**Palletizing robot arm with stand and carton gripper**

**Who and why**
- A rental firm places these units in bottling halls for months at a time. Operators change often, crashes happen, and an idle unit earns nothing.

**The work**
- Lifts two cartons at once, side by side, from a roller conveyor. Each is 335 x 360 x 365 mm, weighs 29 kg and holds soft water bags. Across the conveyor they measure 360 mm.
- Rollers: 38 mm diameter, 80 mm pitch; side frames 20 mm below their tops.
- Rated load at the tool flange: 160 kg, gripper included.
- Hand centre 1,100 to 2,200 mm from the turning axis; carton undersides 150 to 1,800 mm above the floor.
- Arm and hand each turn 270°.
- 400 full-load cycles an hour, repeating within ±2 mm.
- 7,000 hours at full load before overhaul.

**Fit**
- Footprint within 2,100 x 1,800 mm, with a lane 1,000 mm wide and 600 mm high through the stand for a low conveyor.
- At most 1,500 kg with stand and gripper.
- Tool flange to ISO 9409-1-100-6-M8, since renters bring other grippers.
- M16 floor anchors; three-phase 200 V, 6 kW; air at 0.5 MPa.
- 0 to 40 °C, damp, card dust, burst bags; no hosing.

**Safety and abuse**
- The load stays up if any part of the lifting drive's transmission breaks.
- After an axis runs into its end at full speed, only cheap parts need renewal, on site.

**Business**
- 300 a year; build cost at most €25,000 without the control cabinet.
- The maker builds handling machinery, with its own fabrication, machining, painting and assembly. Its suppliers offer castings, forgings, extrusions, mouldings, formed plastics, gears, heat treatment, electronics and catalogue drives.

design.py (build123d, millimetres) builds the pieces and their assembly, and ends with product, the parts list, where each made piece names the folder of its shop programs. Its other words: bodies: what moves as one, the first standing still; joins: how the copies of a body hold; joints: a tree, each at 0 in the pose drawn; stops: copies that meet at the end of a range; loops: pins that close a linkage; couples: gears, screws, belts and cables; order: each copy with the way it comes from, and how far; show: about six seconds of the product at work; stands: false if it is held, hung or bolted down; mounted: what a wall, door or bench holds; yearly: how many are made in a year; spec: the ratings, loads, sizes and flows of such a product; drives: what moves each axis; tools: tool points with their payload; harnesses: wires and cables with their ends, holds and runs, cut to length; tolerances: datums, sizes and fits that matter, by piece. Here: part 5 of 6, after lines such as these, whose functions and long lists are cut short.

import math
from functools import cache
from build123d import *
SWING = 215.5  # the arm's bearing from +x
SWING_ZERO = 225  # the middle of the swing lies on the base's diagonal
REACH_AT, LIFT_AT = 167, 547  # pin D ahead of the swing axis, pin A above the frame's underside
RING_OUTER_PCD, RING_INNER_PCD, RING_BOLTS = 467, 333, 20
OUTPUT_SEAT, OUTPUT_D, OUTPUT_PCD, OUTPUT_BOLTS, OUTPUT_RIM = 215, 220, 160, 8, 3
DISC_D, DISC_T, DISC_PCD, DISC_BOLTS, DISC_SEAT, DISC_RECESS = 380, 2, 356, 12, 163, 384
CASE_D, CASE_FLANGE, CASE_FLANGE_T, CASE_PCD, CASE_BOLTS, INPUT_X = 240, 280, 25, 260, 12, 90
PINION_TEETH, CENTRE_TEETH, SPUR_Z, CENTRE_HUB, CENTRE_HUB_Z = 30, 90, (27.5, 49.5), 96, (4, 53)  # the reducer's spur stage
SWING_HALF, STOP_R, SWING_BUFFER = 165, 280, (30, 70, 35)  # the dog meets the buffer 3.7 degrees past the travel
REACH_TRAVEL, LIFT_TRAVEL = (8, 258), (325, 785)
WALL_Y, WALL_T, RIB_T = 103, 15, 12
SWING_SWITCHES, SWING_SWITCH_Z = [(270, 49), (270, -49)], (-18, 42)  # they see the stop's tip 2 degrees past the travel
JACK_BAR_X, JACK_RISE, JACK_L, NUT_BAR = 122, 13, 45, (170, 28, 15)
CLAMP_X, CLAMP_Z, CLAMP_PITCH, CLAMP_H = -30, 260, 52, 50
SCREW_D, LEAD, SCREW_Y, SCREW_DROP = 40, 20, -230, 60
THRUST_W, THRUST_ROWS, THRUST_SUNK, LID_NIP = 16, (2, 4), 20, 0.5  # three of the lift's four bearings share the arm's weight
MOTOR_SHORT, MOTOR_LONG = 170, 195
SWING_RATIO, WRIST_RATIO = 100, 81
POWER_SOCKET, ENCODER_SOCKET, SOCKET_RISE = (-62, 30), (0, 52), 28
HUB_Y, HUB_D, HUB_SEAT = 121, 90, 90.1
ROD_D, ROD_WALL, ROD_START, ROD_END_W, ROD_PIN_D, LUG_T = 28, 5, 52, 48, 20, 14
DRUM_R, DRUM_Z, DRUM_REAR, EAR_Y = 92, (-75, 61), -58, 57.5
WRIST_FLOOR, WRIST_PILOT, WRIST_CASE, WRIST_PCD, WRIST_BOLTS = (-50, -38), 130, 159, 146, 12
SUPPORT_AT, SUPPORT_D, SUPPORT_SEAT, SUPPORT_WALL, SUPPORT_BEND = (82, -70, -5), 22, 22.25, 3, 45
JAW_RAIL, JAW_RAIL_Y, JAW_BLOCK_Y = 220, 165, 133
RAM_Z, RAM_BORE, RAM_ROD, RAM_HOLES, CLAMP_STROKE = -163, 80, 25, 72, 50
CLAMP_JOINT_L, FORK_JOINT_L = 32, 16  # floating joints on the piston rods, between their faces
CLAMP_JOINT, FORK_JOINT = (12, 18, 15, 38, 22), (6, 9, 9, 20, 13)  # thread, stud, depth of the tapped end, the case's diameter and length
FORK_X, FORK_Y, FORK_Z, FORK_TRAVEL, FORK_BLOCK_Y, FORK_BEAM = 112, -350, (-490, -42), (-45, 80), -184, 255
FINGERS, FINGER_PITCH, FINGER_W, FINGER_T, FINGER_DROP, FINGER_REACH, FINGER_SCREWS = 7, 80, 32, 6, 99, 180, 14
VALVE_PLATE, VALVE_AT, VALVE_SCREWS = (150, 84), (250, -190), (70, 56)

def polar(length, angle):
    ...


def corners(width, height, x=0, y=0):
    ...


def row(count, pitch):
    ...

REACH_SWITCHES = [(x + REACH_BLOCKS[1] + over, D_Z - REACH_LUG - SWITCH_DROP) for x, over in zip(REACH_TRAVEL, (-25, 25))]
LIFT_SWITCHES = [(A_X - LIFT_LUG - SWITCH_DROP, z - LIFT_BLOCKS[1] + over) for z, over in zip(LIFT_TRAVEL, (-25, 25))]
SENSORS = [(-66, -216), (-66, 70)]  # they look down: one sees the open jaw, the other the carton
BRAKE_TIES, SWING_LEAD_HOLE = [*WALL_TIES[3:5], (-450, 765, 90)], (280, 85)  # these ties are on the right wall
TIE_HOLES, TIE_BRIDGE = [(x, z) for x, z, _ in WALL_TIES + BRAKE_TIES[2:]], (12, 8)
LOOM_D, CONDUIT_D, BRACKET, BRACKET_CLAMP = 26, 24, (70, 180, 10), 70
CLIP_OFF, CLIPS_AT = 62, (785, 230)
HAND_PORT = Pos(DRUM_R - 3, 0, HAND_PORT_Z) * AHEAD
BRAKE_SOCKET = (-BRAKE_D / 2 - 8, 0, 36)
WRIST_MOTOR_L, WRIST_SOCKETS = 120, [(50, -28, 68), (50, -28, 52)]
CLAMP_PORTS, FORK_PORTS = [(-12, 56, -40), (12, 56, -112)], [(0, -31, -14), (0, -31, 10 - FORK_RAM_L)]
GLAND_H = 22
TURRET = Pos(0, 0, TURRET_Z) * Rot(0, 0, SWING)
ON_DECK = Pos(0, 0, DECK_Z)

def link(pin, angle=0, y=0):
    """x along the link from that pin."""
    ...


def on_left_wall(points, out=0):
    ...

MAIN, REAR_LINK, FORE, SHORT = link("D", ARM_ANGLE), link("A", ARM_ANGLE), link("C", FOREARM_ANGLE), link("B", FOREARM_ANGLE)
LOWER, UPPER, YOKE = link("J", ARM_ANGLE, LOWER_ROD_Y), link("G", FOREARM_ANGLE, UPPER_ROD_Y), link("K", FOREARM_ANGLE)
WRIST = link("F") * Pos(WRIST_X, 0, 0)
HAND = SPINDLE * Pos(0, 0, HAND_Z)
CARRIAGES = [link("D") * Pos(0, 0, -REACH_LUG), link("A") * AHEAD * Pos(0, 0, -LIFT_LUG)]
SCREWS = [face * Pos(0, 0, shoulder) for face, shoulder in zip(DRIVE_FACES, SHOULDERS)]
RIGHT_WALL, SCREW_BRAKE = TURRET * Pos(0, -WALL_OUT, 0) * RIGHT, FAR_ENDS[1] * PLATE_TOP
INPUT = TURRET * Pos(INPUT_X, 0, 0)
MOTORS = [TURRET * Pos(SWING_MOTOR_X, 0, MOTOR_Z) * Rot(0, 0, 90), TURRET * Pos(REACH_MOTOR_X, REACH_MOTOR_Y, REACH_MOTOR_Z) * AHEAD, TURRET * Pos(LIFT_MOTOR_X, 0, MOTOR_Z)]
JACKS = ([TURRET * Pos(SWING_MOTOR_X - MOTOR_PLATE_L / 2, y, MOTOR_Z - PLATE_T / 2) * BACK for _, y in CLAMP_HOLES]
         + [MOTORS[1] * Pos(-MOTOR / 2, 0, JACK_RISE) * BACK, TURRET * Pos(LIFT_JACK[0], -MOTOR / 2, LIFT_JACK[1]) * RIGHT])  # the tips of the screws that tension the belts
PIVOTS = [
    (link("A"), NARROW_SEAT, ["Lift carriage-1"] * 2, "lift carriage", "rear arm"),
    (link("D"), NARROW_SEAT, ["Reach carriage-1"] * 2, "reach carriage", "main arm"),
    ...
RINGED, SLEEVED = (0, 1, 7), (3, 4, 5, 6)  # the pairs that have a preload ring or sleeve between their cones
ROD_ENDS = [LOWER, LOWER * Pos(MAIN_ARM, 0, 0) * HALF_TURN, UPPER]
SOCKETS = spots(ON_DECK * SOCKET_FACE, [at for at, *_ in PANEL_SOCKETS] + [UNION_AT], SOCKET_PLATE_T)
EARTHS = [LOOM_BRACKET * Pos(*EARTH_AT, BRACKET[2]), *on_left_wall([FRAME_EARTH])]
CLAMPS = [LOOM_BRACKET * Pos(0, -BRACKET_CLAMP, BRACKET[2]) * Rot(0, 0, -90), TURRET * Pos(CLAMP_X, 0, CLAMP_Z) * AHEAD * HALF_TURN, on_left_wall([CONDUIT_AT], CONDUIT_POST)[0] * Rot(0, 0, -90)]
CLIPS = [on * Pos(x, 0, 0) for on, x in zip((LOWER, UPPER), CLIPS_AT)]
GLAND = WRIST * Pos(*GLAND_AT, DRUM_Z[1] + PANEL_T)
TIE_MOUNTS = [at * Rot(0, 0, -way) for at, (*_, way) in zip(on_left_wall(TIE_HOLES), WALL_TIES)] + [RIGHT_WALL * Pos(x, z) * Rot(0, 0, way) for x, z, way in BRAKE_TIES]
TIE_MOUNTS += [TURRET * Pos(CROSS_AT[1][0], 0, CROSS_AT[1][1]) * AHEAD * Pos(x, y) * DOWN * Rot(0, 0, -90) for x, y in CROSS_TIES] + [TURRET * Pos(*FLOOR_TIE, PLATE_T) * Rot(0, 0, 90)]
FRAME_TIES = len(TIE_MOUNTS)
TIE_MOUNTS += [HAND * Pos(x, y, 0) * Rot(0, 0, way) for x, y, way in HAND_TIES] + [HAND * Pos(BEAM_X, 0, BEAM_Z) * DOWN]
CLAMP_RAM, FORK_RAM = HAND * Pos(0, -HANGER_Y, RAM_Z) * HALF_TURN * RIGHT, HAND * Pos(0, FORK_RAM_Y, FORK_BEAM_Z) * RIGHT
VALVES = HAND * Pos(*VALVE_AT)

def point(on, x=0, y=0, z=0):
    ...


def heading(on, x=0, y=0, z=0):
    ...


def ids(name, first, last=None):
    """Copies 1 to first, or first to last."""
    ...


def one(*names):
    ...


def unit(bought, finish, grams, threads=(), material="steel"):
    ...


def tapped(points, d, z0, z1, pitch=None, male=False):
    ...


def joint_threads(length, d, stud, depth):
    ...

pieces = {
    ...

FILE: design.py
    "Clamp floating joint": unit("short floating joint for air cylinders, M12, 4 kN, offset 1.5 mm, tilt 5 degrees", "zinc steel", 210, joint_threads(CLAMP_JOINT_L, *CLAMP_JOINT[:3])),
    "Fork floating joint": unit("short floating joint for air cylinders, M6, 0.5 kN, offset 0.75 mm, tilt 5 degrees", "zinc steel", 33, joint_threads(FORK_JOINT_L, *FORK_JOINT[:3])),
    "Valve terminal": unit("valve terminal 24 V with a check valve in its supply, two 5/2 double solenoid valves and two sensor inputs", "#d8d8d4 plastic", 380, tapped(corners(*VALVE_SCREWS), 5, 0, -10), "aluminium"),
    "Photo switch": unit("photoelectric switch 24 V, diffuse, with lead", "#d8d8d4 plastic", 20, material="PBT"),
    "Carton": {"bought": "carton for four 7.2 l water bags", "finish": "#c2a06b paint", "material": "card", "grams": 29000, "prop": True},
}


def pivot_parts(body):
    """The cups, seals, cones and spacers that turn with a body."""
    found = []
    for k, (*_, outer, inner) in enumerate(PIVOTS):
        found += between_cones(k) * (inner == body)
        for n in (2 * k + 1, 2 * k + 2):
            found += [f"Pivot bearing cup-{n}", f"Pivot seal-{n}"] * (outer == body) + [f"Pivot bearing cone-{n}", spacer_id(n)] * (inner == body)
    return found


def between_cones(k):
    return [f"Preload {name}-{pairs.index(k) + 1}" for name, pairs in (("ring", RINGED), ("sleeve", SLEEVED)) if k in pairs]


def spacer_id(n):
    return f"Pivot spacer-{n - 4}" if n > 4 else f"Inner spacer-{n - 2}" if n > 2 else f"Long spacer-{n}"


def caps(first, last):
    return ids("Pivot cap", first, last) + ids("Cap screw", first, last)


def pin_nuts(first, last):
    return ids("Pin washer", first, last) + ids("Pin nut", first, last)


def shaft_end(kind, k):
    return [f"{kind} end washer-{k}", f"{kind} end screw-{k}"]


HAND_MOUNTS = ids("Tie mount", FRAME_TIES + 1, len(TIE_MOUNTS))
HAND_MOUNT_SCREWS = ids("Tie mount screw", FRAME_TIES + 1, len(TIE_MOUNTS) - 1) + ["Beam tie screw-1"]
bodies = {
    "stand": [],
    "turret": one("Slewing ring inner", "Turntable", "Swing reducer case", "Floor plate", "Clamp bar", "Cover bar", "Jack bar", "Jack lug", "Reach drive plate", "Drive gusset", "Lift bracket", "Lift motor shelf", "Swing dog",
                  "Swing motor plate", "Swing motor", "Reach motor", "Lift motor", "Swing belt", "Reach belt", "Lift belt", "Slot cover", "Left cover", "Right cover", "Nose panel", "Rear panel",
                  "Reach housing", "Lift housing", "Reach end block", "Lift end block", "Lift brake", "Conduit clamp", "Junction board")
    + ["Loom clamp-2", "Earth lock washer-2", "Earth screw-2"] + ids("Clamp screw", 3, 6)
    + [copy for name, count in {
        "Turntable screw": 4, "Reducer case screw": CASE_BOLTS, "Side wall": 2, "Cross plate": 3, "Reach bed": 2, "Lift bed": 2, "Frame rib": 2, "End pad": 2, "Frame screw": 16, "Motor plate screw": 4,
        "Motor plate shim": 4, "Motor plate washer": 4, "Cover bar screw": 2, "Swing switch": 2, "Swing switch nut": 4, "Jack screw": 4, "Jack locknut": 4, "Brake screw": 4,
        "Swing motor screw": 4, "Motor bolt": 8, "Motor nut bar": 4, "Bearing lid": 2, "Reach housing screw": 6, "Lift housing screw": 6, "Thrust bearing outer": 6,
        "End bearing outer": 2, "End block screw": 8, "End block dowel": 4, "Near buffer": 2, "Far buffer": 2, "Reach rail": 2, "Lift rail": 2, "Rail screw": 50, "Limit switch": 4,
        "Limit switch screw": 8, "Cover post": 6, "Cover washer": 6, "Panel post": 10, "Cover screw": 16, "Slot cover screw": 2, "Conduit post": 2, "Tie mount": FRAME_TIES, "Tie mount screw": FRAME_TIES,
        "Board spacer": 4, "Board screw": 4}.items() for copy in ids(name, count)],
    "swing input": one("Swing reducer input", "Swing pulley") + ["Pulley set screw-4"] + shaft_end("Pulley", 1),
    "swing centre gear": one("Swing centre gear"),
    "reach screw": one("Reach ball screw", "Driven pulley", "Shaft nut", "End bearing inner", "Shaft key") + ids("Thrust bearing inner", 2) + ["Pulley set screw-5"] + shaft_end("Pulley", 2),
    "lift screw": one("Lift ball screw", "Lift brake hub") + ids("Thrust bearing inner", 3, 6) + ids("Shaft key", 2, 3) + ["Driven pulley-2", "Shaft nut-2", "End bearing inner-2", "Pulley set screw-6"] + shaft_end("Pulley", 3),
    **{f"{axis.lower()} rotor": [f"{axis} rotor-1", f"Motor pulley-{k}", f"Pulley set screw-{k}"] + shaft_end("Motor", k) for k, axis in enumerate(("Swing", "Reach", "Lift"), 1)},
    "reach carriage": one("Reach carriage", "Reach ball nut", "Switch flag", "Level bracket", "Level pin", "Rod end ring") + ids("Reach block", 4) + ids("Block screw", 16) + ids("Nut flange screw", 6)
    + ids("Flag screw", 2) + ids("Level bracket screw", 3) + ids("Rod spacer", 2) + pin_nuts(3, 3) + ["Grease nipple-3"],
    "lift carriage": one("Lift carriage", "Lift ball nut") + ["Switch flag-2", "Grease nipple-4"] + ids("Lift block", 4) + ids("Block screw", 17, 32) + ids("Nut flange screw", 7, 12) + ids("Flag screw", 3, 4),
    "main arm": one("Main arm tube", "Arm end plate", "Elbow pin") + ids("Arm cheek", 4) + ["Pivot pin-4"] + caps(7, 8) + caps(11, 12),
    "rear arm": ["Rear arm tube-1", "Arm end plate-2"] + ids("Arm cheek", 5, 6) + ids("Long cheek", 2) + ids("Pivot pin", 3) + caps(1, 6),
    "short link": ids("Short link side", 2) + one("Short link web", "Short link tube") + ids("Seal sleeve", 2) + ["Grease nipple-5"],
    "forearm": one("Forearm left", "Forearm right", "Forearm strap") + ids("Forearm boss", 3),
    "crank": one("Crank plate", "Crank hub") + ids("Clevis lug", 2) + ids("Crank pin", 2) + ids("Rod end ring", 2, 3) + ids("Rod spacer", 3, 6) + pin_nuts(1, 2),
    "lower rod": one("Lower rod", "Conduit clip") + ids("Rod end", 2) + ids("Rod locknut", 2),
    "upper rod": one("Upper rod", "Yoke", "Yoke stud") + ["Rod end-3", "Rod locknut-3", "Conduit clip-2"] + ids("Stud locknut", 2) + ids("Yoke bearing outer", 2),
    "wrist": one("Wrist body", "Wrist motor", "Wrist reducer case", "Wrist O-ring", "Wrist lid", "Gland plate", "Hose support", "Support set screw", "Hand connector", "Conduit gland", "Gland nut") + ["Pivot pin-5"] + caps(9, 10) + pin_nuts(4, 5)
    + ids("Yoke pin", 2) + ids("Yoke spacer", 2) + ids("Yoke bearing inner", 2) + ids("Wrist motor screw", 4) + ids("Wrist reducer screw", WRIST_BOLTS) + ids("Wrist lid screw", 6) + ids("Grease nipple", 2),
    "wrist rotor": one("Wrist rotor", "Wrist input gear", "Gear set screw"),
    "hand": one("Wrist reducer output", "Tool flange", "Hand adapter", "Top plate", "Clamp cylinder", "Fork cylinder", "Jaw stay", "Stay washer", "Valve plate", "Valve terminal")
    + ["Jaw angle-2", "Jaw plate-2", "Jaw pad-2"] + ids("Jaw block", 3, 4) + ids("Jaw block screw", 9, 16) + ids("Jaw screw", 5, 8) + ids("Jaw centre screw", 2)
    + HAND_MOUNTS + HAND_MOUNT_SCREWS
    + [copy for name, count in {
        "Tool flange screw": 6, "Flange dowel": 2, "Adapter screw": 6, "Top plate screw": 8, "Hand beam": 2, "Beam end cap": 4, "Beam screw": 12, "Jaw rail": 4, "Jaw rail screw": 16, "Fork block": 2, "Fork block screw": 8,
        "Cylinder hanger": 2, "Hanger screw": 8, "Clamp cylinder screw": 4, "Fork cylinder screw": 4, "Valve screw": 4, "Photo switch": 2, "Photo switch screw": 4, "Carton": 2}.items() for copy in ids(name, count)],
    "jaw": one("Jaw angle", "Jaw plate", "Jaw pad", "Clamp piston", "Clamp floating joint", "Clamp joint screw") + ids("Jaw block", 2) + ids("Jaw block screw", 8) + ids("Jaw screw", 4) + ids("Pad plunger", 6) + ids("Plunger bush", 6),
    "fork": one("Tine bar", "Fork piston", "Fork floating joint", "Fork joint screw") + ids("Fork rail", 2) + ids("Fork rail screw", 8) + ids("Fork beam", 2) + ids("Fork upright", 2) + ids("Fork crossbar", 2) + ids("Fork gusset", 4)
    + ids("Gusset bolt", 8) + ids("Gusset nut", 8) + ids("Fork washer", 7) + ids("Fork screw", 6) + ids("Fork tine", FINGERS) + ids("Tine screw", 2 * FINGERS) + ids("Fork brace", 2) + ids("Brace screw", 4),
}
for name, copies in bodies.items():
    copies += pivot_parts(name)

WELDS = (
    [(f"Stand foot-{k}", f"Stand leg-{k}") for k in range(1, 5)] + [(f"Stand leg-{k}", f"Stand beam-{(k + 1) // 2}") for k in range(1, 5)]
    + [(f"Tube cap-{k}", f"Stand beam-{(k + 1) // 2}") for k in range(1, 5)] + [(f"Floor tie-{2 - k % 2}", f"Stand leg-{k}") for k in range(1, 5)]
    + [(f"Stand beam-{a}", f"Stand beam-{b}") for a in (3, 4) for b in (1, 2)] + [("Deck-1", copy) for copy in ids("Stand beam", 4) + ids("Deck beam", 2)]
    + [(copy, other) for copy in ids("Deck beam", 2) for other in ids("Stand beam", 3, 4)] + [(f"Bolt block-{k}", f"Deck beam-{(k + 1) // 2}") for k in range(1, 5)]
    + [(copy, side) for copy in one("Floor plate", "Clamp bar", "Cover bar", "Jack bar", "Lift motor shelf") + ids("Cross plate", 3) for side in ids("Side wall", 2)]
    + [(f"{bed} bed-{k}", f"Side wall-{k}") for bed in ("Reach", "Lift") for k in (1, 2)] + [(copy, "Side wall-2") for copy in one("Reach drive plate", "Drive gusset", "Lift bracket") + ["Frame rib-2"] + ids("End pad", 2)]
    + [(copy, other) for copy in ids("Frame rib", 2) for other in one("Floor plate", "Lift bracket")] + [("Swing dog-1", "Floor plate-1"), ("Jack lug-1", "Reach drive plate-1"), ("Drive gusset-1", "Reach drive plate-1"), ("Reach bed-2", "Reach drive plate-1")]
    + [(copy, "Main arm tube-1") for copy in ids("Arm cheek", 4) + ["Arm end plate-1"]] + [(copy, "Rear arm tube-1") for copy in ids("Arm cheek", 5, 6) + ids("Long cheek", 2) + ["Arm end plate-2"]]
    + [("Loom bracket-1", "Connector plate-1"), ("Forearm left-1", "Forearm right-1")] + [(copy, half) for copy in ids("Forearm boss", 3) + ["Forearm strap-1"] for half in one("Forearm left", "Forearm right")]
    + [(copy, other) for copy in ids("Short link side", 2) for other in one("Short link web", "Short link tube")] + [(copy, "Crank plate-1") for copy in ["Crank hub-1"] + ids("Clevis lug", 2)])
PRESSED = (
    [(f"{name}-{2 * k + side + 1}", seats[side]) for k, (_, _, seats, _, _) in enumerate(PIVOTS) for side in (0, 1) for name in ("Pivot bearing cup", "Pivot seal")]
    + [(copy, "Yoke-1") for copy in ids("Yoke bearing outer", 2)] + [("End bearing inner-1", "Reach ball screw-1"), ("End bearing inner-2", "Lift ball screw-1")]
    + [(f"Seal sleeve-{k}", f"Short link side-{k}") for k in (1, 2)] + [(f"End block dowel-{k}", f"{'Reach' if k < 3 else 'Lift'} end block-1") for k in range(1, 5)]
    + [("Swing stop-1", "Base-1"), ("Flange dowel-1", "Tool flange-1"), ("Flange dowel-2", "Top plate-1")] + [(f"Beam end cap-{k}", f"Hand beam-{(k + 1) // 2}") for k in range(1, 5)])
GLUED = [pair for k, axis in ((1, "Reach"), (2, "Lift")) for pair in ((f"Jaw pad-{k}", f"Jaw plate-{k}"), (f"Near buffer-{k}", f"Bearing lid-{k}"), (f"Far buffer-{k}", f"{axis} end block-1"))]
GLUED += [("Swing buffer-1", "Swing stop-1")]
CLIPPED = [("Conduit clip-1", "Lower rod-1"), ("Conduit clip-2", "Upper rod-1")]
joins = [[a, b, how] for pairs, how in ((WELDS, "weld"), (PRESSED, "press"), (GLUED, "glue"), (CLIPPED, "clamp")) for a, b in pairs]

UP, UNDER, PLUS_X, MINUS_X, PLUS_Y, MINUS_Y = [0, 0, 1], [0, 0, -1], [1, 0, 0], [-1, 0, 0], [0, 1, 0], [0, -1, 0]
FRONT, BEHIND, PORT, STARBOARD = heading(TURRET, 1), heading(TURRET, -1), heading(TURRET, y=1), heading(TURRET, y=-1)
UP_ARM, DOWN_ARM, IN_ARM = heading(MAIN, 1), heading(MAIN, -1), heading(FORE, -1)


def joint(name, on, moves, at, axis, kind="hinge", **more):
    return {"name": name, "type": kind, "on": on, "moves": moves, "at": point(at), "axis": axis, **more}


# The controller leaves out the lowest poses at short reach, where the gripper would meet the stand. With a load it holds the hand to 4 m/s round the swing axis: 94 degrees a second at full reach.
joints = [
    joint("swing", "stand", "turret", TURRET, UP, range=[SWING_ZERO - SWING - SWING_HALF, SWING_ZERO - SWING + SWING_HALF]),
    joint("reach", "turret", "reach carriage", CARRIAGES[0], FRONT, "slide", range=[x - REACH_AT for x in REACH_TRAVEL]),
    joint("lift", "turret", "lift carriage", CARRIAGES[1], UNDER, "slide", range=[LIFT_AT - z for z in LIFT_TRAVEL[::-1]]),
    joint("shoulder", "reach carriage", "main arm", link("D"), STARBOARD),
    joint("rear foot", "lift carriage", "rear arm", link("A"), STARBOARD),
    joint("short link", "main arm", "short link", link("D"), STARBOARD),
    joint("elbow", "main arm", "forearm", link("E"), STARBOARD),
    joint("wrist pin", "forearm", "wrist", link("F"), STARBOARD),
    joint("crank", "main arm", "crank", link("E", y=HUB_Y), STARBOARD),
    joint("lower rod", "reach carriage", "lower rod", LOWER, STARBOARD),
    joint("upper rod", "crank", "upper rod", UPPER, STARBOARD),
    joint("wrist", "wrist", "hand", WRIST * Pos(0, 0, DRUM_Z[0]), UP, range=[-60, 270]),
    joint("clamp", "hand", "jaw", CLAMP_RAM, MINUS_Y, "slide", range=[0, CLAMP_STROKE]),  # with no carton it shuts 10 further
    joint("fork", "hand", "fork", FORK_RAM, PLUS_Y, "slide", range=list(FORK_TRAVEL)),
    joint("swing centre gear", "turret", "swing centre gear", TURRET * Pos(0, 0, CENTRE_HUB_Z[1]), UP),
    joint("swing input", "turret", "swing input", INPUT * Pos(0, 0, 54), UP),
    joint("swing rotor", "turret", "swing rotor", MOTORS[0], UP),
    joint("reach screw", "turret", "reach screw", SCREWS[0], FRONT),
    joint("reach rotor", "turret", "reach rotor", MOTORS[1], FRONT),
    joint("lift screw", "turret", "lift screw", SCREWS[1], UP),
    joint("lift rotor", "turret", "lift rotor", MOTORS[2], UP),
    joint("wrist rotor", "wrist", "wrist rotor", WRIST, UP),
]
loops = [{"between": pair, "at": point(at), "axis": STARBOARD} for pair, at in (
    (["short link", "rear arm"], link("B")), (["forearm", "rear arm"], link("C")), (["lower rod", "crank"], ROD_ENDS[1]), (["upper rod", "wrist"], YOKE))]
couples = [
    {"follows": "swing centre gear", "drive": "swing", "ratio": -SWING_RATIO * PINION_TEETH / CENTRE_TEETH, "between": one("Swing centre gear", "Swing reducer case"), "unit": True},  # its gears bear on the fixed slow shaft
    {"follows": "swing input", "drive": "swing centre gear", "ratio": -CENTRE_TEETH / PINION_TEETH, "between": one("Swing reducer input", "Swing centre gear"), "unit": True},
    {"follows": "reach screw", "drive": "reach", "ratio": -360 / LEAD, "between": one("Reach ball screw", "Reach ball nut"), "unit": True},
    {"follows": "lift screw", "drive": "lift", "ratio": 360 / LEAD, "between": one("Lift ball screw", "Lift ball nut"), "unit": True},
    {"follows": "wrist rotor", "drive": "wrist", "ratio": WRIST_RATIO, "between": one("Wrist input gear", "Wrist reducer output"), "unit": True},
    {"follows": "swing rotor", "drive": "swing input", "between": ["Motor pulley-1", "Swing pulley-1"], "belt": "Swing belt-1"},
    {"follows": "reach rotor", "drive": "reach screw", "between": ["Motor pulley-2", "Driven pulley-1"], "belt": "Reach belt-1"},
    {"follows": "lift rotor", "drive": "lift screw", "between": ["Motor pulley-3", "Driven pulley-2"], "belt": "Lift belt-1"},
]
drives = [  # its reducer limits the swing; the screws are 90% efficient, the wrist's reducer 77%
    {"joint": "swing", "by": one("Swing motor", "Swing rotor"), "rated": 1470, "peak": 3675, "speed": 140, "brake": True},
    {"joint": "reach", "by": one("Reach motor", "Reach rotor"), "rated": 10500, "peak": 25000, "speed": 330, "brake": True},
    {"joint": "lift", "by": one("Lift motor", "Lift rotor"), "rated": 16000, "peak": 40000, "speed": 400, "brake": True},
    {"joint": "wrist", "by": one("Wrist motor", "Wrist rotor"), "rated": 150, "peak": 450, "speed": 300, "brake": True},
    {"joint": "clamp", "by": one("Clamp cylinder", "Clamp piston"), "rated": 2260, "peak": 2510, "speed": 200},
    {"joint": "fork", "by": one("Fork cylinder", "Fork piston"), "rated": 310, "peak": 345, "speed": 300},
]


def put(copies, way=None, travel=120):
    copies = [copies] if isinstance(copies, str) else copies
    return {"put": copies, "from": way, "travel": travel} if way else {"put": copies}


def group(name, *steps):
    return {"group": name, "steps": list(steps)}


def via(copies, *moves):
    """Put in by several straight moves (way, length), listed from its place outward."""
    return {**put(copies), "path": [[v * length for v in way] for way, length in moves]}


def bearings_in(*pivots, parts=slice(3)):
    return [put(copies, way, 70) for k in pivots for n, way in ((2 * k + 1, PORT), (2 * k + 2, STARBOARD))
            for copies in between_cones(k) * (way == STARBOARD and not parts.start) + [[f"Pivot bearing cup-{n}", f"Pivot bearing cone-{n}"], f"Pivot seal-{n}", spacer_id(n)][parts]]


def singly(copies, way, travel):
    return [put(copy, way, travel) for copy in copies]


def pinned(copy, first):
    return [put(copy, STARBOARD, 260)] + [put(f"{name}-{n}", way, 45) for n, way in ((first, PORT), (first + 1, STARBOARD)) for name in ("Pivot cap", "Cap screw")]


def bolted(copy, n, way):
    back = [-v for v in way]
    return [put(copy, way, 100), put(f"Pin washer-{n}", back, 30), put(f"Pin nut-{n}", back, 28)]


def rod_end_in(k, way):
    return [group(f"rod end {k}", put([f"Rod end-{k}", f"Rod end ring-{k}"]), put(f"Rod locknut-{k}", [-v for v in way], 60), put(f"Rod spacer-{2 * k - 1}", PORT), put(f"Rod spacer-{2 * k}", STARBOARD)),
            put(f"@rod end {k}", way, 60)]


def pulley_on(copy, kind, k, set_screw, way, side, travel):
    return [put(copy, way, travel), put(f"Pulley set screw-{set_screw}", side, 1.5 * travel), *singly(shaft_end(kind, k), way, 26)]


def motor_group(axis, k):
    return group(f"{axis} drive", put(one(f"{axis} motor", f"{axis} rotor")), *pulley_on(f"Motor pulley-{k}", "Motor", k, k, heading(MOTORS[k - 1], z=-1), heading(MOTORS[k - 1], -1), 60))


def jack_in(k, *moves):
    return [group(f"jack {k}", put(f"Jack screw-{k}"), put(f"Jack locknut-{k}", heading(JACKS[k - 1], z=-1), JACK_L)), via(f"@jack {k}", *moves)]


def belt_on(axis):
    """Laid slack over the first pulley; the second slides into it."""
    return {"put": [f"{axis} belt-1"], "in_place": "wound"}


def screw_group(axis, k, out, back):
    rows = [put([f"Thrust bearing outer-{n + 1}", f"Thrust bearing inner-{n + 1}"], out, 80) for n in range(sum(THRUST_ROWS[:k - 1]), sum(THRUST_ROWS[:k]))]
    return [group(f"{axis} support", put(f"{axis} housing-1"), *rows, put(f"Bearing lid-{k}", out, 30), put(f"Near buffer-{k}", out, 30)),
            group(f"{axis} spindle", put(one(f"{axis} ball screw", f"{axis} ball nut")), put(f"@{axis} support", back, 180), put(f"Shaft nut-{k}", back, 70), put(f"Shaft key-{k}", PORT, 20))]


def fork_screw(k, way):
    return singly([f"Fork washer-{k}", f"Fork screw-{k}"], way, 60)


def jaw_group(k, inward):
    return group(f"jaw {k}", put(f"Jaw angle-{k}"), put(ids("Jaw block", 2 * k - 1, 2 * k), UP), put(ids("Jaw block screw", 8 * k - 7, 8 * k), UNDER), put(f"Jaw plate-{k}", [-v for v in inward]),
                 put(ids("Jaw screw", 4 * k - 3, 4 * k), inward), put(f"Jaw pad-{k}", inward))


REACH_SLIDE = (one("Reach carriage", "Reach ball nut", "Level bracket", "Switch flag") + ids("Reach block", 4) + ids("Block screw", 16) + ids("Nut flange screw", 6) + ids("Level bracket screw", 3)
               + ids("Flag screw", 2) + [copy for name in ("Pivot bearing cup", "Pivot bearing cone", "Pivot seal") for copy in ids(name, 3, 4)] + between_cones(1))
WOUND_BACK = {copy: [round(130 * v, 3) for v in BEHIND] for copy in REACH_SLIDE}  # the swing motor is lowered in ahead of the slide
order = [
    group("stand", put("Deck-1"), put(ids("Stand beam", 2) + ids("Deck beam", 2), UNDER), put(ids("Bolt block", 4)[::2], MINUS_Y, 140), put(ids("Bolt block", 4)[1::2], PLUS_Y, 140),
          put(ids("Stand beam", 3, 4), UNDER, 200), put(ids("Tube cap", 4)[::2], PLUS_Y), put(ids("Tube cap", 4)[1::2], MINUS_Y),
          put(ids("Stand leg", 4), UNDER), put(ids("Floor tie", 2), UNDER, 200), put(ids("Stand foot", 4), UNDER)),
    put("@stand"), *singly(one("Deck washer", "Deck bolt"), UP, 30),
    group("base", put("Base-1"), put("Torque disc-1", UP), put(ids("Torque disc screw", DISC_BOLTS), UP), put("Torque hub-1", UP),
          put(one("Slewing ring outer", "Slewing ring inner"), UP), put(ids("Ring screw", RING_BOLTS), UP), put("Turntable-1", UP), put(ids("Turntable screw", 4), UP),
          put(one("Swing reducer case", "Swing reducer output", "Swing centre gear", "Swing reducer input"), UP), put(ids("Reducer case screw", CASE_BOLTS), UP),
          put(ids("Reducer output washer", OUTPUT_BOLTS), UNDER, 180), put(ids("Reducer output screw", OUTPUT_BOLTS), UNDER, 260),
          put("Swing stop-1", UP), put("Swing buffer-1", UP, 50),
          group("connector panel", put("Connector plate-1"), put("Loom bracket-1", MINUS_Y), put("Loom clamp-1", UP), put(ids("Clamp screw", 2), UP),
                put("Earth lock washer-1", UP), put("Earth screw-1", UP)),
          put("@connector panel", PLUS_Y, 200), put(ids("Connector plate screw", 4), PLUS_Y),
          put(one("Power socket", "Signal socket", "Air union"), PLUS_Y), put(ids("Socket screw", 8), PLUS_Y)),
    put("@base", UP), put(ids("Base washer", 4), UP), put(ids("Base bolt", 4), UP, 240), *pulley_on("Swing pulley-1", "Pulley", 1, 4, UP, PORT, 42),

    group("frame", put("Floor plate-1"), put("Side wall-2", UP), put(ids("Cross plate", 3) + one("Clamp bar", "Cover bar", "Jack bar", "Lift motor shelf"), PORT), put("Side wall-1", PORT),
          put(ids("Reach bed", 2), UP), put(ids("Lift bed", 2), UP, 720), put(ids("Frame rib", 2), STARBOARD, 160), put(one("Lift bracket", "Reach drive plate"), STARBOARD, 200),
          put("Swing dog-1", UNDER), put(ids("End pad", 2), STARBOARD), put("Jack lug-1", FRONT), put("Drive gusset-1", STARBOARD, 200)),
    put("@frame", UP, 200), *singly(ids("Frame screw", 16), UP, 110),
    put("Tie mount-14", UP), put("Tie mount screw-14", UP),
    put(ids("Swing switch", 2), UP), put(ids("Swing switch nut", 2), UP), via(ids("Swing switch nut", 3, 4), (UNDER, 25), (FRONT, 200)), belt_on("Swing"),
    motor_group("Swing", 1), group("motor plate", put("Swing motor plate-1"), put(ids("Motor plate shim", 4)[::2], PORT), put(ids("Motor plate shim", 4)[1::2], STARBOARD)), put("@motor plate", FRONT, 240),
    *[put(ids(name, 4)[k::2], way) for name in ("Motor plate washer", "Motor plate screw") for k, way in enumerate((PORT, STARBOARD))],
    motor_group("Reach", 2), via("@Reach drive", (FRONT, 100), (STARBOARD, 300)), put(ids("Motor nut bar", 2), BEHIND, 30), put(ids("Motor bolt", 4), FRONT, 260), *jack_in(3, (UP, 50)), belt_on("Reach"),
    via(ids("Motor nut bar", 3, 4), (UNDER, 5), (BEHIND, 260)), motor_group("Lift", 3), put("@Lift drive", UP, 840), put(ids("Motor bolt", 5, 8), UP, 300), *jack_in(4, (STARBOARD, 50)), belt_on("Lift"),
    *screw_group("Reach", 1, FRONT, BEHIND), put("@Reach spindle", FRONT), *singly(ids("Reach housing screw", 6), FRONT, 50), *pulley_on("Driven pulley-1", "Pulley", 2, 5, BEHIND, STARBOARD, 42),
    *screw_group("Lift", 2, UP, UNDER), put("@Lift spindle", UP), *[via(ids("Lift housing screw", 6)[k], (UP, 85), (BEHIND if 1 < k < 5 else FRONT, 30), (STARBOARD, 200)) for k in range(6)],
    via("Driven pulley-2", (UNDER, 40), (STARBOARD, 160)), put("Pulley set screw-6", STARBOARD, 80),
    *[via(copy, (UNDER, 26), (STARBOARD, 160)) for copy in shaft_end("Pulley", 3)],
    put(ids("Reach rail", 2), UP), put(ids("Rail screw", 12), UP), put(ids("Lift rail", 2), FRONT, 60), put(ids("Rail screw", 13, 50), FRONT, 50),
    group("reach slide", put("Reach carriage-1"), *bearings_in(1, parts=slice(2)), put("Level bracket-1", UP), put(ids("Level bracket screw", 3), UNDER), put(ids("Reach block", 4), UNDER),
          put(ids("Block screw", 16), UP, 60), put("Switch flag-1", PORT), put(ids("Flag screw", 2), PORT)),
    put("@reach slide", FRONT, 340), put(ids("Nut flange screw", 6), BEHIND, 50),
    group("lift slide", put("Lift carriage-1"), *bearings_in(0), put(ids("Lift block", 4), BEHIND), put(ids("Block screw", 17, 32), FRONT, 60), put("Switch flag-2", PORT), put(ids("Flag screw", 3, 4), PORT)),
    put("@lift slide", UP, 500), via(ids("Nut flange screw", 7, 12), (UNDER, 50), (STARBOARD, 200)),
    *[step for axis, k, out, back in (("Reach", 1, FRONT, BEHIND), ("Lift", 2, UP, UNDER)) for step in (
        group(f"end support {k}", put(f"{axis} end block-1"), put([f"End bearing outer-{k}", f"End bearing inner-{k}"], out, 40), put(f"Far buffer-{k}", back, 70)),
        put(f"@end support {k}", out, 140), via(ids("End block screw", 4 * k - 3, 4 * k - 2) + [f"End block dowel-{2 * k - 1}"], (PORT, 122), (UP, 90), (out, 200)),
        via(ids("End block screw", 4 * k - 1, 4 * k) + [f"End block dowel-{2 * k}"], (PORT, 122), (UP, 60), (out, 200)))],
    *[{**put(copies, UP, 600), "aside": WOUND_BACK} for copies in ("@Swing drive", ids("Swing motor screw", 4))],
    *[step for k in (1, 2) for step in jack_in(k, (BEHIND, 40), (UP, 60), (PORT, 260))],
    put("Shaft key-3", PORT, 20), put(one("Lift brake", "Lift brake hub"), UP, 60), put(ids("Brake screw", 4), UP, 80), put(ids("Limit switch", 4), PORT), put(ids("Limit switch screw", 8), PORT),
    via("Slot cover-1", (UP, 20), (FRONT, 340)), put(ids("Slot cover screw", 2) + ids("Cover bar screw", 2), UP),
    via("Loom clamp-2", (FRONT, 20), (PORT, 200)), via(ids("Clamp screw", 3, 4), (FRONT, 70), (PORT, 200)), put(ids("Panel post", 5, 10), BEHIND),
    *[put(ids(name, *copies), side) for copies, side in (((1, 8), PORT), ((9, 11), STARBOARD), ((12, 13), BEHIND)) for name in ("Tie mount", "Tie mount screw")],
    put(ids("Conduit post", 2) + ids("Board spacer", 4), PORT), put(one("Conduit clamp", "Junction board"), PORT),
    put(ids("Clamp screw", 5, 6) + ids("Board screw", 4), PORT), put("Earth lock washer-2", PORT), put("Earth screw-2", PORT),

    group("short link", put("Short link side-2"), put(one("Short link web", "Short link tube"), PORT), put("Short link side-1", PORT), *bearings_in(3), put("Grease nipple-5", IN_ARM, 20)),
    put("Grease nipple-3", UP, 20), put("Grease nipple-4", FRONT, 20), put("@short link", UP, 200), put("Seal sleeve-1", PORT, 70), put("Seal sleeve-2", STARBOARD, 70),
    *bearings_in(1, parts=slice(2, 3)), *bearings_in(2),
    group("main arm", put("Main arm tube-1"), put("Arm end plate-1", UP_ARM), put(ids("Arm cheek", 4)[::2], PORT), put(ids("Arm cheek", 4)[1::2], STARBOARD)),
    put("@main arm", UP_ARM, 300), *pinned("Pivot pin-4", 7),
    group("rear arm", put("Rear arm tube-1"), put("Arm end plate-2", UP_ARM), put(["Arm cheek-5", "Long cheek-1"], PORT), put(["Arm cheek-6", "Long cheek-2"], STARBOARD)),
    put("@rear arm", UP_ARM, 450), *pinned("Pivot pin-1", 1), *pinned("Pivot pin-2", 3),
    group("forearm", put("Forearm right-1"), put(ids("Forearm boss", 3) + ["Forearm strap-1"], PORT), put("Forearm left-1", PORT), *bearings_in(4, 5, 6)),
    put("@forearm", UP_ARM, 300), *pinned("Pivot pin-3", 5),
    group("lower rod", put("Lower rod-1"), put("Conduit clip-1", UP_ARM, 350), *rod_end_in(1, DOWN_ARM), *rod_end_in(2, UP_ARM)),
    group("upper rod", put("Yoke-1"), put(one("Yoke bearing outer", "Yoke bearing inner"), PORT), put(["Yoke bearing outer-2", "Yoke bearing inner-2"], STARBOARD),
          put("Yoke spacer-1", STARBOARD, 30), put("Yoke spacer-2", PORT, 30),
          put("Yoke stud-1", IN_ARM), *singly(ids("Stud locknut", 2), IN_ARM, 120), put("Upper rod-1", IN_ARM), put("Conduit clip-2", IN_ARM, 250), *rod_end_in(3, IN_ARM)),
    group("crank", put("Crank plate-1"), put("Crank hub-1", STARBOARD), put("Clevis lug-1", STARBOARD), put("Clevis lug-2", PORT), *bearings_in(7),
          put("@lower rod", DOWN_ARM), *bolted("Crank pin-2", 2, STARBOARD)),
    put("Elbow pin-1", STARBOARD, 260), put("@crank", PORT), *pinned("Elbow pin-1", 11)[1:],

    put("Pin washer-3", FRONT, 500), put("Pin nut-3", FRONT, 500), put("Level pin-1", PORT),
    group("wrist", put("Wrist body-1"), group("wrist drive", put(one("Wrist motor", "Wrist rotor")), put("Wrist input gear-1", UNDER), put("Gear set screw-1", BEHIND)), put("@wrist drive", UP, 280),
          put(ids("Wrist motor screw", 4), UP, 240), group("wrist gear", put(one("Wrist reducer case", "Wrist reducer output")), put("Wrist O-ring-1", UP, 30)),
          put("@wrist gear", UNDER), put(ids("Wrist reducer screw", WRIST_BOLTS), UNDER),
          put("Tool flange-1", UNDER), put(ids("Tool flange screw", 6), UNDER), put("Flange dowel-1", UNDER), put("Hand connector-1", FRONT),
          put("Grease nipple-1", PORT), put("Grease nipple-2", STARBOARD)),
    put("@wrist", FRONT, 200), *pinned("Pivot pin-5", 9),
    put("@upper rod", UP, 80), *bolted("Crank pin-1", 1, STARBOARD),
    *bolted("Yoke pin-1", 4, PORT), *bolted("Yoke pin-2", 5, STARBOARD),
    group("gland", put("Gland plate-1"), put("Conduit gland-1", UP), put("Gland nut-1", UNDER)), via("@gland", (UP, 25), (FRONT, 180)), put(ids("Wrist lid screw", 4, 6), UP, 30),
    via("Wrist lid-1", (UP, 25), (FRONT, 180)), put(ids("Wrist lid screw", 3), UP, 30), put("Hose support-1", UP), put("Support set screw-1", FRONT),

    group("fork", put(ids("Fork upright", 2)[:1]), put("Fork crossbar-2", PLUS_X), put("Fork upright-2", PLUS_X), *fork_screw(3, MINUS_X), *fork_screw(4, PLUS_X),
          put(ids("Fork beam", 2), PLUS_Y), put(ids("Fork gusset", 4), UP), put(ids("Gusset bolt", 4), MINUS_X), put(ids("Gusset bolt", 5, 8), PLUS_X),
          put(ids("Gusset nut", 4), PLUS_X, 20), put(ids("Gusset nut", 5, 8), MINUS_X, 20), put("Fork crossbar-1", PLUS_Y), *fork_screw(1, MINUS_X), *fork_screw(2, PLUS_X),
          put(ids("Fork rail", 2), UP), put(ids("Fork rail screw", 8), UP), put("Tine bar-1", UNDER), *fork_screw(5, UNDER), *fork_screw(6, UNDER),
          put(ids("Fork brace", 2), PLUS_Y), put(ids("Brace screw", 4)[::2], UP, 35), put("Brace screw-2", PLUS_X, 35), put("Brace screw-4", MINUS_X, 35),
          put(ids("Fork tine", FINGERS), MINUS_Y, 200), put(ids("Tine screw", 2 * FINGERS), MINUS_Y)),
    jaw_group(1, PLUS_Y), jaw_group(2, MINUS_Y),
    group("gripper", put("Top plate-1"), put("Flange dowel-2", UP), put(ids("Hand beam", 2), UNDER), put("Valve plate-1", UP), put(ids("Beam screw", 12), UP), put("Valve terminal-1", UNDER), put(ids("Valve screw", 4), UP),
          put(ids("Beam end cap", 4)[::2], PLUS_Y), put(ids("Beam end cap", 4)[1::2], MINUS_Y), put(ids("Jaw rail", 4), UNDER), put(ids("Jaw rail screw", 16), UNDER),
          put("Cylinder hanger-2", UNDER, 300), put(ids("Hanger screw", 5, 8), UNDER),
          put(ids("Fork block", 2), UNDER), put(ids("Fork block screw", 8), UP), put(one("Fork cylinder", "Fork piston"), UNDER), put(ids("Fork cylinder screw", 4), UNDER),
          put("Fork floating joint-1", MINUS_Y), put("@fork", MINUS_Y, 320), *singly(["Fork washer-7", "Fork joint screw-1"], MINUS_Y, 60),
          put(ids("Photo switch", 2), UNDER), put(ids("Photo switch screw", 4), UNDER),
          put("Cylinder hanger-1", UNDER, 300), put(ids("Hanger screw", 4), UNDER), put(one("Clamp cylinder", "Clamp piston"), MINUS_Y, 200), put(ids("Clamp cylinder screw", 4), PLUS_Y),
          put("Clamp floating joint-1", PLUS_Y), via("@jaw 1", (PLUS_Y, JAW_BLOCK_Y), (UNDER, 600)), put("Clamp joint screw-1", PLUS_Y), put(ids("Plunger bush", 6), MINUS_Y, 200), put(ids("Pad plunger", 6), MINUS_Y, 200),
          put("Jaw stay-1", MINUS_Y), via("@jaw 2", (MINUS_Y, JAW_BLOCK_Y), (UNDER, 600)), put("Jaw centre screw-1", MINUS_Y),
          put("Stay washer-1", PLUS_Y), put("Jaw centre screw-2", PLUS_Y),
          *[step for copies in (HAND_MOUNTS, HAND_MOUNT_SCREWS) for step in (put(copies[:-1], UP), put(copies[-1], UNDER))]),
    put("Hand adapter-1", UNDER), put(ids("Adapter screw", 6), UNDER), put("@gripper", UNDER), *singly(ids("Top plate screw", 8), UP, 40),

    put(ids("Cover post", 3), PORT), put(ids("Cover post", 4, 6), STARBOARD), put(ids("Panel post", 4), FRONT),
    put("Nose panel-1", FRONT), put(ids("Cover screw", 7, 10), FRONT), put("Rear panel-1", BEHIND), put(ids("Cover screw", 11, 16), BEHIND),
    put("Right cover-1", STARBOARD, 260), put(ids("Cover washer", 4, 6), STARBOARD), put(ids("Cover screw", 4, 6), STARBOARD),
    put("Left cover-1", PORT, 260), put(ids("Cover washer", 3), PORT), put(ids("Cover screw", 3), PORT),
    put("Carton-1", UNDER, 400), put("Carton-2", UNDER, 400),
]


# Supply, all from the controller's own cabinet, through the two sockets on the base:
#   200 V three-phase, 30 A: breaker, two contactors that the stop button drops, and four servo amplifiers
#   swing and reach motors: 50 A amplifiers, their overload trip set to the rated 21 A; four 4 mm2 PTFE wires and an M23 plug each
#   lift motor: 80 A amplifier, its trip set to the rated 32 A; four 10 mm2 PTFE wires and an M40 plug
#   wrist motor: 15 A amplifier, four 0.75 mm2 wires, 4.4 A; Mini-Fit plug
#   earth: a stud each for base and turning frame, and a wire to each motor
#   24 V, 10 A: an output for the brake of each motor and for that on the lift screw, 0.4 to 1.3 A on two 0.5 mm2 wires; all close when the contactors drop
#   24 V, fused 2 A: junction board with the three limit chains, 40 mA, 0.4 A on the 8-core cable
#   5 V, 1 A from the amplifiers: four serial encoders, each on a screened cable of two twisted pairs
#   3.6 V from the AA lithium cell on the junction board: keeps the encoders' turn count, 10 uA each
#   air at 5 bar: one 8 mm hose to the valve terminal, 6 mm hoses to the cylinders

def end(on, by, place, at, out, **more):
    return {"on": on, "by": by, "at": point(place, *at), "out": heading(place, *out), **more}


def hold(place, at, along, **by):
    return {**by, "at": point(place, *at), "along": heading(place, *along)}


def lead(place, *points):
    return [point(place, *p) for p in points]


def tied(k, d):
    """A bundle of diameter d on the bridge of a tie mount."""
    return hold(TIE_MOUNTS[k - 1], (TIE_BRIDGE[0], 0, TIE_BRIDGE[1] + d / 2), PLUS_X, tie=f"Tie mount-{k}")


def socket_back(copy, place, columns, rows):
    grid = [(x, y) for x in columns for y in rows]
    return end(copy, "screw", place, (0, 0, -10), UNDER, after=BASE_OPEN, pins={str(k): point(place, x, y, -10) for k, (x, y) in enumerate(grid, 1)})  # crimp contacts


def hose(start, finish, d):
    return {"kind": "PU air hose", "d": d, "from": start, "to": finish}


BASE_OPEN = "Socket screw-8"  # before the base is set on the deck
BIG_AXES = ("swing", "reach", "lift")
PHASES = [("U", "red"), ("V", "white"), ("W", "black"), ("PE", "green-yellow")]
BRAKE = [("BRAKE+", "orange"), ("BRAKE-", "grey")]
ENCODER = [("5V", "red 0.25 mm2", 0.2), ("0V", "black 0.25 mm2", 0.2), ("DATA+", "blue", 0.02), ("DATA-", "white", 0.02)]
GRIPPER = [("HAND_24V", "brown", 0.4), ("HAND_0V", "blue", 0.4), ("CLAMP", "white", 0.1), ("RELEASE", "violet", 0.1),
           ("FORK_IN", "black", 0.1), ("FORK_OUT", "grey", 0.1), ("JAW_OPEN", "pink", 0.01), ("CARTON", "red", 0.01)]
SWITCHES = on_left_wall(REACH_SWITCHES + LIFT_SWITCHES)
CONDUIT, OVER_ROD = "conduit 19", (ROD_D + CONDUIT_D) / 2


def limit_lead(k, out):
    return end(f"Limit switch-{k}", "lead", SWITCHES[k - 1], (14 * out[0], 14 * out[1], 20), out)


def limit_cable(switch, plug, nets, pins):
    return {"kind": "2x0.25 cable", "d": 3.6, "from": switch, "to": plug, "cores": [[net, str(k), str(pin), colour, 0.02] for k, net, pin, colour in zip((1, 2), nets, pins, ("brown", "blue"))]}


def gripper_cable(start, finish, first):
    return {"kind": "8x0.25 screened robot cable", "d": 6.2, "from": start, "to": finish, "cores": [[net, str(first + k), str(k + 1), colour, amps] for k, (net, colour, amps) in enumerate(GRIPPER)]}


def inline(job, out, mate):
    """One half of a plug pair under the left cover, where the arm's loom parts from the base's."""
    plug, at = ARM_PLUGS[job]
    return {"body": "turret", "by": plug, "at": point(TURRET, *at), "out": out, "row": FRONT, "mates": mate}


def motor_wires(axis, start, finish, size, amps, first=0):
    return [[f"{axis.upper()}_{net}", f"{start}.{first + n}", f"{finish}.{n}", f"{size} mm2 flex PTFE 600 V {colour}", amps * (net != "PE")] for n, (net, colour) in enumerate(PHASES, 1)]


def brake_wires(axis, start, first, finish, amps):
    return [[f"{axis.upper()}_{net}", f"{start}.{first + n}", f"{finish}.{5 + n}", f"0.5 mm2 flex PTFE 600 V {colour}", amps] for n, (net, colour) in enumerate(BRAKE)]


def encoder_cores(axis, first=0):
    return [[f"{axis.upper()}_{net}", str(first + n), str(n), colour, amps] for n, (net, colour, amps) in enumerate(ENCODER, 1)]


def backup_cores(first):
    return [[net, str(first + n), str(5 + n), colour, 0.001] for n, (net, colour) in enumerate((("VBAT", "violet"), ("GND", "grey")))]


ARM_PLUGS = {"power": ("Mini-Fit 2x3", (20, 222, 128)), "encoder": ("Micro-Fit 2x3", (37, 200, 128)), "signal": ("Micro-Fit 2x4", (20, 200, 128)), "air": ("fitting", (3, 200, 128))}
ALL_AXES = (*BIG_AXES, "wrist")
loom = {
    "name": "Robot loom", "after": "Earth screw-2",
    "ends": {
        "power": socket_back("Power socket-1", SOCKETS[0], row(6, 14.6), row(4, 7.5)), "signal": socket_back("Signal socket-1", SOCKETS[1], row(7, 5.2), row(6, 4.5)),
        "earth": end("Earth screw-1", "ring M6", EARTHS[0], (0, 0, 0), (-0.7, 0.7, 0), row=UP, after=BASE_OPEN),
        "frame_earth": end("Earth screw-2", "ring M6", EARTHS[1], (0, 0, 0), MINUS_X, row=PORT),
        "air": end("Air union-1", "fitting", SOCKETS[2], (0, 0, -14), UNDER, after=BASE_OPEN),
        **{f"{axis}_{job}": end(f"{axis.title()} motor-1", plug, at, (*mouth, length + SOCKET_RISE), PLUS_Y, fitted_in_place=True, keyed="by the length of its branch")
           for axis, at, length, size in zip(BIG_AXES, MOTORS, (MOTOR_SHORT, MOTOR_SHORT, MOTOR_LONG), (23, 23, 40))
           for job, plug, mouth in (("power", f"M{size} 6", POWER_SOCKET), ("encoder", "M17 6", ENCODER_SOCKET))},
        "screw_brake": end("Lift brake-1", "M8 3", SCREW_BRAKE, BRAKE_SOCKET, MINUS_X),
        **{f"wrist_{job}": inline(job, UP, f"Arm loom.{job}") for job in ARM_PLUGS},
        **{name: {"board": "Junction board-1", "ref": ref} for name, ref in (("feed", "J1"), ("lift_limits", "J3"), ("cell", "J4"))},
        "lift_low": limit_lead(3, MINUS_Y), "lift_high": limit_lead(4, PLUS_Y),
    },
    "holds": {
        "sockets": hold(CLAMPS[0], (-45, 0, -CLAMP_X), PLUS_X),
        **{name: hold(at, (0, 0, -CLAMP_X), PLUS_X, by=copy) for name, at, copy in zip(("base", "turret"), CLAMPS, ids("Loom clamp", 2))},
        "fan": hold(TURRET, (0, 0, CLAMP_Z + 30), UP), "bay": hold(TURRET, (20, 170, 245), (0, 0.4, -1)), "drop": hold(TURRET, (20, 196, 190), (0, 0.2, -1)),
        "board": hold(TURRET, (190, 138, 178), (1, 0.35, 0.2)), "column": hold(TURRET, (-412, 134, 300), UP),
        **{f"tie{k}": tied(k, d) for k, d in ((1, 17), (2, 17), (3, 17), (4, 3.6), (5, 3.6), (6, 12))},
        **{f"tie{k}": tied(k, 4.2) for k in range(9, 14)},
    },
    "runs": [
        ["power", 92, "earth"], ["power", 135, "sockets"], ["signal", 135, "sockets"], ["air", 122, "sockets"], ["sockets", 45, "base"],
        {"via": ["base", 663, *lead(ON_DECK, (0, 60, 82), (0, 8, 150), (0, 0, 260), (0, 0, 440)), "turret"], "cover": "braid"},  # twists with the swing
        ["turret", 30, "fan"],
        {"via": ["fan", 215, *lead(TURRET, (25, -25, 340), (90, -60, 340)), "swing_power"], "cover": "braid"},
        ["fan", 195, *lead(TURRET, (25, 0, 345), (85, 0, 342)), "swing_encoder"],
        {"via": ["fan", 270, *lead(TURRET, (30, 0, 332), (72, -15, 300), (66, -65, 240)), "reach_power"], "cover": "braid"},
        ["fan", 335, *lead(TURRET, (35, 15, 328), (80, 10, 265), (66, -45, 175)), "reach_encoder"],
        {"via": ["fan", 245, *lead(TURRET, (5, 40, 338), (14, 112, 310)), "bay"], "cover": "braid"},
        {"via": ["bay", 190, *lead(TURRET, (55, 162, 182)), "tie6", 39, "board"], "cover": "braid"},
        ["board", 150, *lead(TURRET, (225, 200, 183)), "feed"], ["board", 130, *lead(TURRET, (240, 178, 192)), "lift_limits"], ["board", 130, *lead(TURRET, (222, 175, 228)), "cell"],
        ["board", 115, "frame_earth"],
        {"via": ["bay", 255, *lead(TURRET, (-20, 163, 135)), "tie1", 186, "tie2", 155, *lead(TURRET, (-390, 135, 150)), "tie3", 90, "column"], "cover": "braid"},
        {"via": ["column", 140, *lead(TURRET, (-428, 165, 345), (-450, 150, 363)), "lift_power"], "cover": "braid"},
        ["column", 100, *lead(TURRET, (-398, 140, 355)), "lift_encoder"],
        ["column", 135, *lead(TURRET, (-392, 138, 322), (-371, 138, 300)), "lift_low"],
        ["column", 135, "tie4", 204, "tie5", 100, "lift_high"],
        ["column", 230, *lead(TURRET, (-445, 136, 330), (-490, 136, 280)), "tie13", 142, "tie12"],
        {"via": ["tie12", 320, *lead(TURRET, (-480, -134, 218), (-418, -132, 280)), "tie9"], "cover": "sleeve"},  # round the right wall's rear edge
        ["tie9", 204, "tie10", 160, "tie11", 180, *lead(TURRET, (-458, -175, 850)), "screw_brake"],
        {"via": ["bay", 62, "drop"], "cover": "braid"}, *[["drop", length, f"wrist_{job}"] for job, length in zip(ARM_PLUGS, (60, 60, 55, 68))],
    ],
    "wires": [
        *[["PE", f"power.{pole}", f"{stud}.1", "6 mm2 flex PTFE 600 V green-yellow"] for pole, stud in ((23, "earth"), (24, "frame_earth"))],
        *[wire for k, (axis, size, amps) in enumerate(zip(BIG_AXES, (4, 4, 10), (21, 21, 32)))
          for wire in motor_wires(axis, "power", f"{axis}_power", size, amps, 6 * k) + brake_wires(axis, "power", 6 * k + 5, f"{axis}_power", 0.9)],
        *motor_wires("wrist", "power", "wrist_power", 0.75, 4.4, 18), *brake_wires("wrist", "signal", 30, "wrist_power", 0.4),
    ],
    "cables": [
        *[{"kind": "4x0.14 screened robot cable", "d": 4.2, "from": "signal", "to": f"{axis}_encoder", "cores": encoder_cores(axis, 4 * k)} for k, axis in enumerate(ALL_AXES)],
        *[{"kind": "2x0.14 screened cable", "d": 3, "from": "cell", "to": f"{axis}_encoder", "cores": backup_cores(2 * k + 1)} for k, axis in enumerate(ALL_AXES)],
        {"kind": "5x0.14 screened robot cable", "d": 4.4, "from": "signal", "to": "feed",
         "cores": [[net, str(16 + n), str(n), colour, 0.04] for n, (net, colour) in enumerate((("+24V", "brown"), ("GND", "blue"), ("REACH_OK", "white"), ("LIFT_OK", "black"), ("SWING_OK", "grey")), 1)]},
        {"kind": "2x0.5 robot cable", "d": 4.2, "from": "signal", "to": "screw_brake", "cores": [[f"SCREW_{net}", str(31 + n), str(n), colour, 1.3] for n, (net, colour) in enumerate(BRAKE, 1)]},
        gripper_cable("signal", "wrist_signal", 22), hose("air", "wrist_air", 8),
        limit_cable("lift_low", "lift_limits", ("LIMIT_24V", "LIFT_MID"), (1, 2)), limit_cable("lift_high", "lift_limits", ("LIFT_MID", "LIFT_OK"), (5, 6)),
    ],
}
arm_loom = {
    "name": "Arm loom", "after": "Wrist lid screw-6",  # the gland plate is on, and the lid still off
    "ends": {
        **{job: inline(job, UNDER, f"Robot loom.wrist_{job}") for job in ARM_PLUGS},
        **{f"wrist_{job}": end("Wrist motor-1", ARM_PLUGS[job][0], WRIST * Pos(0, 0, WRIST_FLOOR[1]), mouth, PLUS_Y, row=FRONT, fitted_in_place=True) for job, mouth in zip(ARM_PLUGS, WRIST_SOCKETS)},
        "hand_air": end("Hand connector-1", "fitting", WRIST * HAND_PORT, (-2, 3, -28), MINUS_X, after="Pin nut-5"),
        "hand_signal": end("Hand connector-1", "JST PHD 8", WRIST * HAND_PORT, (-2, 3, -19), MINUS_X, row=PORT, fitted_in_place=True),
    },
    "holds": {
        "tails": hold(TURRET, (18, 203, 68), (-0.1, 0.12, -1)), "riser": hold(CLAMPS[2], (0, 0, -CLAMP_X), PLUS_X, by="Conduit clamp-1"),
        **{f"lower{k}": hold(LOWER, (x, *polar(OVER_ROD, angle)), PLUS_X, tie="Lower rod-1") for k, x, angle in ((1, 240, 40), (2, 460, 80))},
        **{name: hold(at, (0, CLIP_OFF, 0), PLUS_X, by=f"Conduit clip-{k}") for k, (name, at) in enumerate(zip(("lower_clip", "upper_clip"), CLIPS), 1)},
        **{f"upper{k}": hold(UPPER, (x, *polar(OVER_ROD, angle)), PLUS_X, tie="Upper rod-1") for k, x, angle in ((1, 520, 65), (2, 830, 85), (3, 1120, 65))},
        "gland": hold(GLAND, (0, 0, GLAND_H / 2), UNDER, by="Conduit gland-1"), "drum": hold(GLAND, (0, 0, -16), UNDER),
    },
    "runs": [
        *[[job, length, "tails"] for job, length in zip(ARM_PLUGS, (60, 57, 53, 65))], {"via": ["tails", 355, *lead(TURRET, (-30, 215, 24), (-76, 212, 85)), "riser"], "cover": "braid"},
        {"via": ["riser", 755, *lead(TURRET, (-85, 200, 450), (-45, 200, 680)), "lower1", 222, "lower2", 334, "lower_clip",
                 860, *lead(link("E"), (-200, 285, -30), (-110, 340, 55), (60, 295, 95), (200, 215, 70)), "upper_clip", 298, "upper1", 311, "upper2", 291, "upper3",
                 475, *lead(WRIST, (-95, 125, 270), (20, 95, 205), (52, 42, 135)), "gland"], "cover": CONDUIT},
        ["gland", 27, "drum"], ["drum", 70, "wrist_power"], ["drum", 68, "wrist_encoder"], ["drum", 67, "hand_air"], ["drum", 68, "hand_signal"],
    ],
    "wires": motor_wires("wrist", "power", "wrist_power", 0.75, 4.4) + brake_wires("wrist", "power", 5, "wrist_power", 0.4),
    "cables": [{"kind": "6x0.14 screened robot cable", "d": 4.8, "from": "encoder", "to": "wrist_encoder", "cores": encoder_cores("wrist") + backup_cores(5)},
               gripper_cable("signal", "hand_signal", 1), hose("air", "hand_air", 8)],
}
reach_limits = {
    "name": "Reach limits", "after": "Board screw-4",
    "ends": {"plug": {"board": "Junction board-1", "ref": "J2"}, "near": limit_lead(1, PLUS_X), "far": limit_lead(2, MINUS_X)},
    "holds": {"tie7": tied(7, 8), "tie8": tied(8, 3.6), "fork": hold(TURRET, (275, 130, 325), UP)},
    "runs": [["plug", 100, *lead(TURRET, (282, 160, 262)), "tie7", 23, "fork"], ["fork", 57, "far"], ["fork", 165, *lead(TURRET, (245, 130, 360)), "tie8", 110, "near"]],
    "cables": [limit_cable("near", "plug", ("LIMIT_24V", "REACH_MID"), (1, 2)), limit_cable("far", "plug", ("REACH_MID", "REACH_OK"), (4, 5))],
}
swing_limits = {
    "name": "Swing limits", "after": "Board screw-4",
    "ends": {"plug": {"board": "Junction board-1", "ref": "J5"},
             **{side: end(f"Swing switch-{k + 1}", "lead", TURRET, (*SWING_SWITCHES[k], SWING_SWITCH_Z[1]), UP) for k, side in enumerate(("left", "right"))}},
    "holds": {"fork": hold(TURRET, (SWING_LEAD_HOLE[0], WALL_Y - 8, SWING_LEAD_HOLE[1]), PLUS_Y), "floor": tied(FRAME_TIES, 3.6)},
    "runs": [["right", 105, *lead(TURRET, (280, -55, 58), (286, -40, 36)), "floor", 120, "fork"], ["left", 75, "fork"], {"via": ["fork", 180, *lead(TURRET, (283, 155, 105), (292, 168, 170)), "plug"], "cover": "sleeve"}],
    "cables": [limit_cable("left", "plug", ("LIMIT_24V", "SWING_MID"), (1, 2)), limit_cable("right", "plug", ("SWING_MID", "SWING_OK"), (3, 4))],
}
SUPPORT = WRIST * Pos(*SUPPORT_AT)
gripper_feed = {
    "name": "Gripper feed", "after": "Top plate screw-8",
    "ends": {"air": end("Hand connector-1", "fitting", WRIST * HAND_PORT, (-40, -4, 21), MINUS_X), "signal": end("Hand connector-1", "lead", WRIST * HAND_PORT, (-40, 4, 21), MINUS_X),
             "valve_air": end("Valve terminal-1", "fitting", VALVES, (-4, 36, -11), PLUS_Y), "valve_signal": end("Valve terminal-1", "M12 8", VALVES, (-24, 36, -11), PLUS_Y)},
    "holds": {"outlet": hold(WRIST * HAND_PORT, (-69.6, 0, 21), MINUS_X), "stem": hold(SUPPORT, (33, 47, 360), (0.1, 0, 1), tie="Hose support-1"),
              "tip": hold(SUPPORT, (73, -125, 397), (0, -0.09, -1), tie="Hose support-1"), "plate": tied(FRAME_TIES + 1, 20), "valves": hold(VALVES, (-25, 140, 0), (0.2, -1, -0.2))},
    "runs": [["air", 30, "outlet"], ["signal", 30, "outlet"], {"via": ["outlet", 302, "stem"], "cover": "conduit 16"},
             {"via": ["stem", 310, *lead(SUPPORT, (56, 13, 455), (68, -47, 480), (72, -107, 448)), "tip"], "cover": "white conduit 16"},
             {"via": ["tip", 930, *lead(HAND, (-205, 150, 350), (-190, 170, 140), (-100, 200, 25), (60, 190, 14)), "plate", 175, "valves"], "cover": "conduit 16"},
             ["valves", 111, "valve_air"], ["valves", 68, "valve_signal"]],
    "cables": [hose("air", "valve_air", 8), gripper_cable("signal", "valve_signal", 1)],
}
clamp_hoses = {
    "name": "Clamp hoses", "after": "Jaw centre screw-2",
    "ends": {**{f"valve{k}": end("Valve terminal-1", "fitting", VALVES, (12, -34, z), MINUS_Y) for k, z in ((1, -28), (2, -40))},
             **{f"port{k}": end("Clamp cylinder-1", "fitting", CLAMP_RAM, (x, y, z - 8), UNDER) for k, (x, y, z) in enumerate(CLAMP_PORTS, 1)}},
    "holds": {"valves": hold(VALVES, (12, -80, -34), MINUS_Y), "ports": hold(HAND, (12, -470, -112), (0.4, -1, -0.3))},
    "runs": [["valve1", 47, "valves"], ["valve2", 47, "valves"], ["ports", 145, "port1"], ["ports", 70, "port2"],
             {"via": ["valves", 505, *lead(HAND, (250, -390, -60), (215, -470, -130), (120, -500, -180)), "ports"], "cover": "sleeve"}],
    "cables": [hose(f"valve{k}", f"port{k}", 6) for k in (1, 2)],
}
fork_hoses = {
    "name": "Fork hoses and far photo switch", "after": "Jaw centre screw-2",
    "ends": {**{f"valve{k}": end("Valve terminal-1", "fitting", VALVES, (-12, 34, z), PLUS_Y) for k, z in ((1, -28), (2, -40))},
             **{f"port{k}": end("Fork cylinder-1", "fitting", FORK_RAM, (x + 7, y, z), PLUS_X) for k, (x, y, z) in enumerate(FORK_PORTS, 1)},
             "switch": end("Photo switch-2", "lead", HAND * Pos(*SENSORS[1]), (0, -7, -35), MINUS_Y), "input": end("Valve terminal-1", "M8 3", VALVES, (14, 36, -11), PLUS_Y, keyed="by a marker sleeve")},
    "holds": {"ports": hold(HAND, (120, 12, -86), PLUS_X), "beam": tied(FRAME_TIES + 3, 14), "valves": hold(VALVES, (-6, 125, -40), MINUS_Y)},
    "runs": [["port1", 120, "ports"], ["port2", 240, *lead(HAND, (55, 150, -88), (70, 50, -86)), "ports"], ["switch", 240, *lead(HAND, (-58, 26, -62), (-10, 8, -90)), "ports"],
             {"via": ["ports", 64, "beam", 122, *lead(HAND, (232, -15, -65)), "valves"], "cover": "spiral"}, ["valves", 95, "valve1"], ["valves", 95, "valve2"], ["valves", 75, "input"]],
    "cables": [hose(f"valve{k}", f"port{k}", 6) for k in (1, 2)] + [{"kind": "sensor cable", "d": 3.5, "from": "switch", "to": "input", "amps": 0.03}],
}
near_switch = {
    "name": "Near photo switch", "after": "Jaw centre screw-2",
    "ends": {"switch": end("Photo switch-1", "lead", HAND * Pos(*SENSORS[0]), (0, -7, -35), MINUS_Y), "input": end("Valve terminal-1", "M8 3", VALVES, (32, 36, -11), PLUS_Y, keyed="by a marker sleeve")},
    "holds": {"plate": tied(FRAME_TIES + 2, 3.5)},
    "runs": [["switch", 135, *lead(HAND, (-60, -250, -15), (-45, -232, 10)), "plate"],
             {"via": ["plate", 375, *lead(HAND, (150, -125, 8), (255, -70, 12)), "input"], "cover": "spiral"}],  # over the top plate's edge
    "cables": [{"kind": "sensor cable", "d": 3.5, "from": "switch", "to": "input", "amps": 0.03}],
}
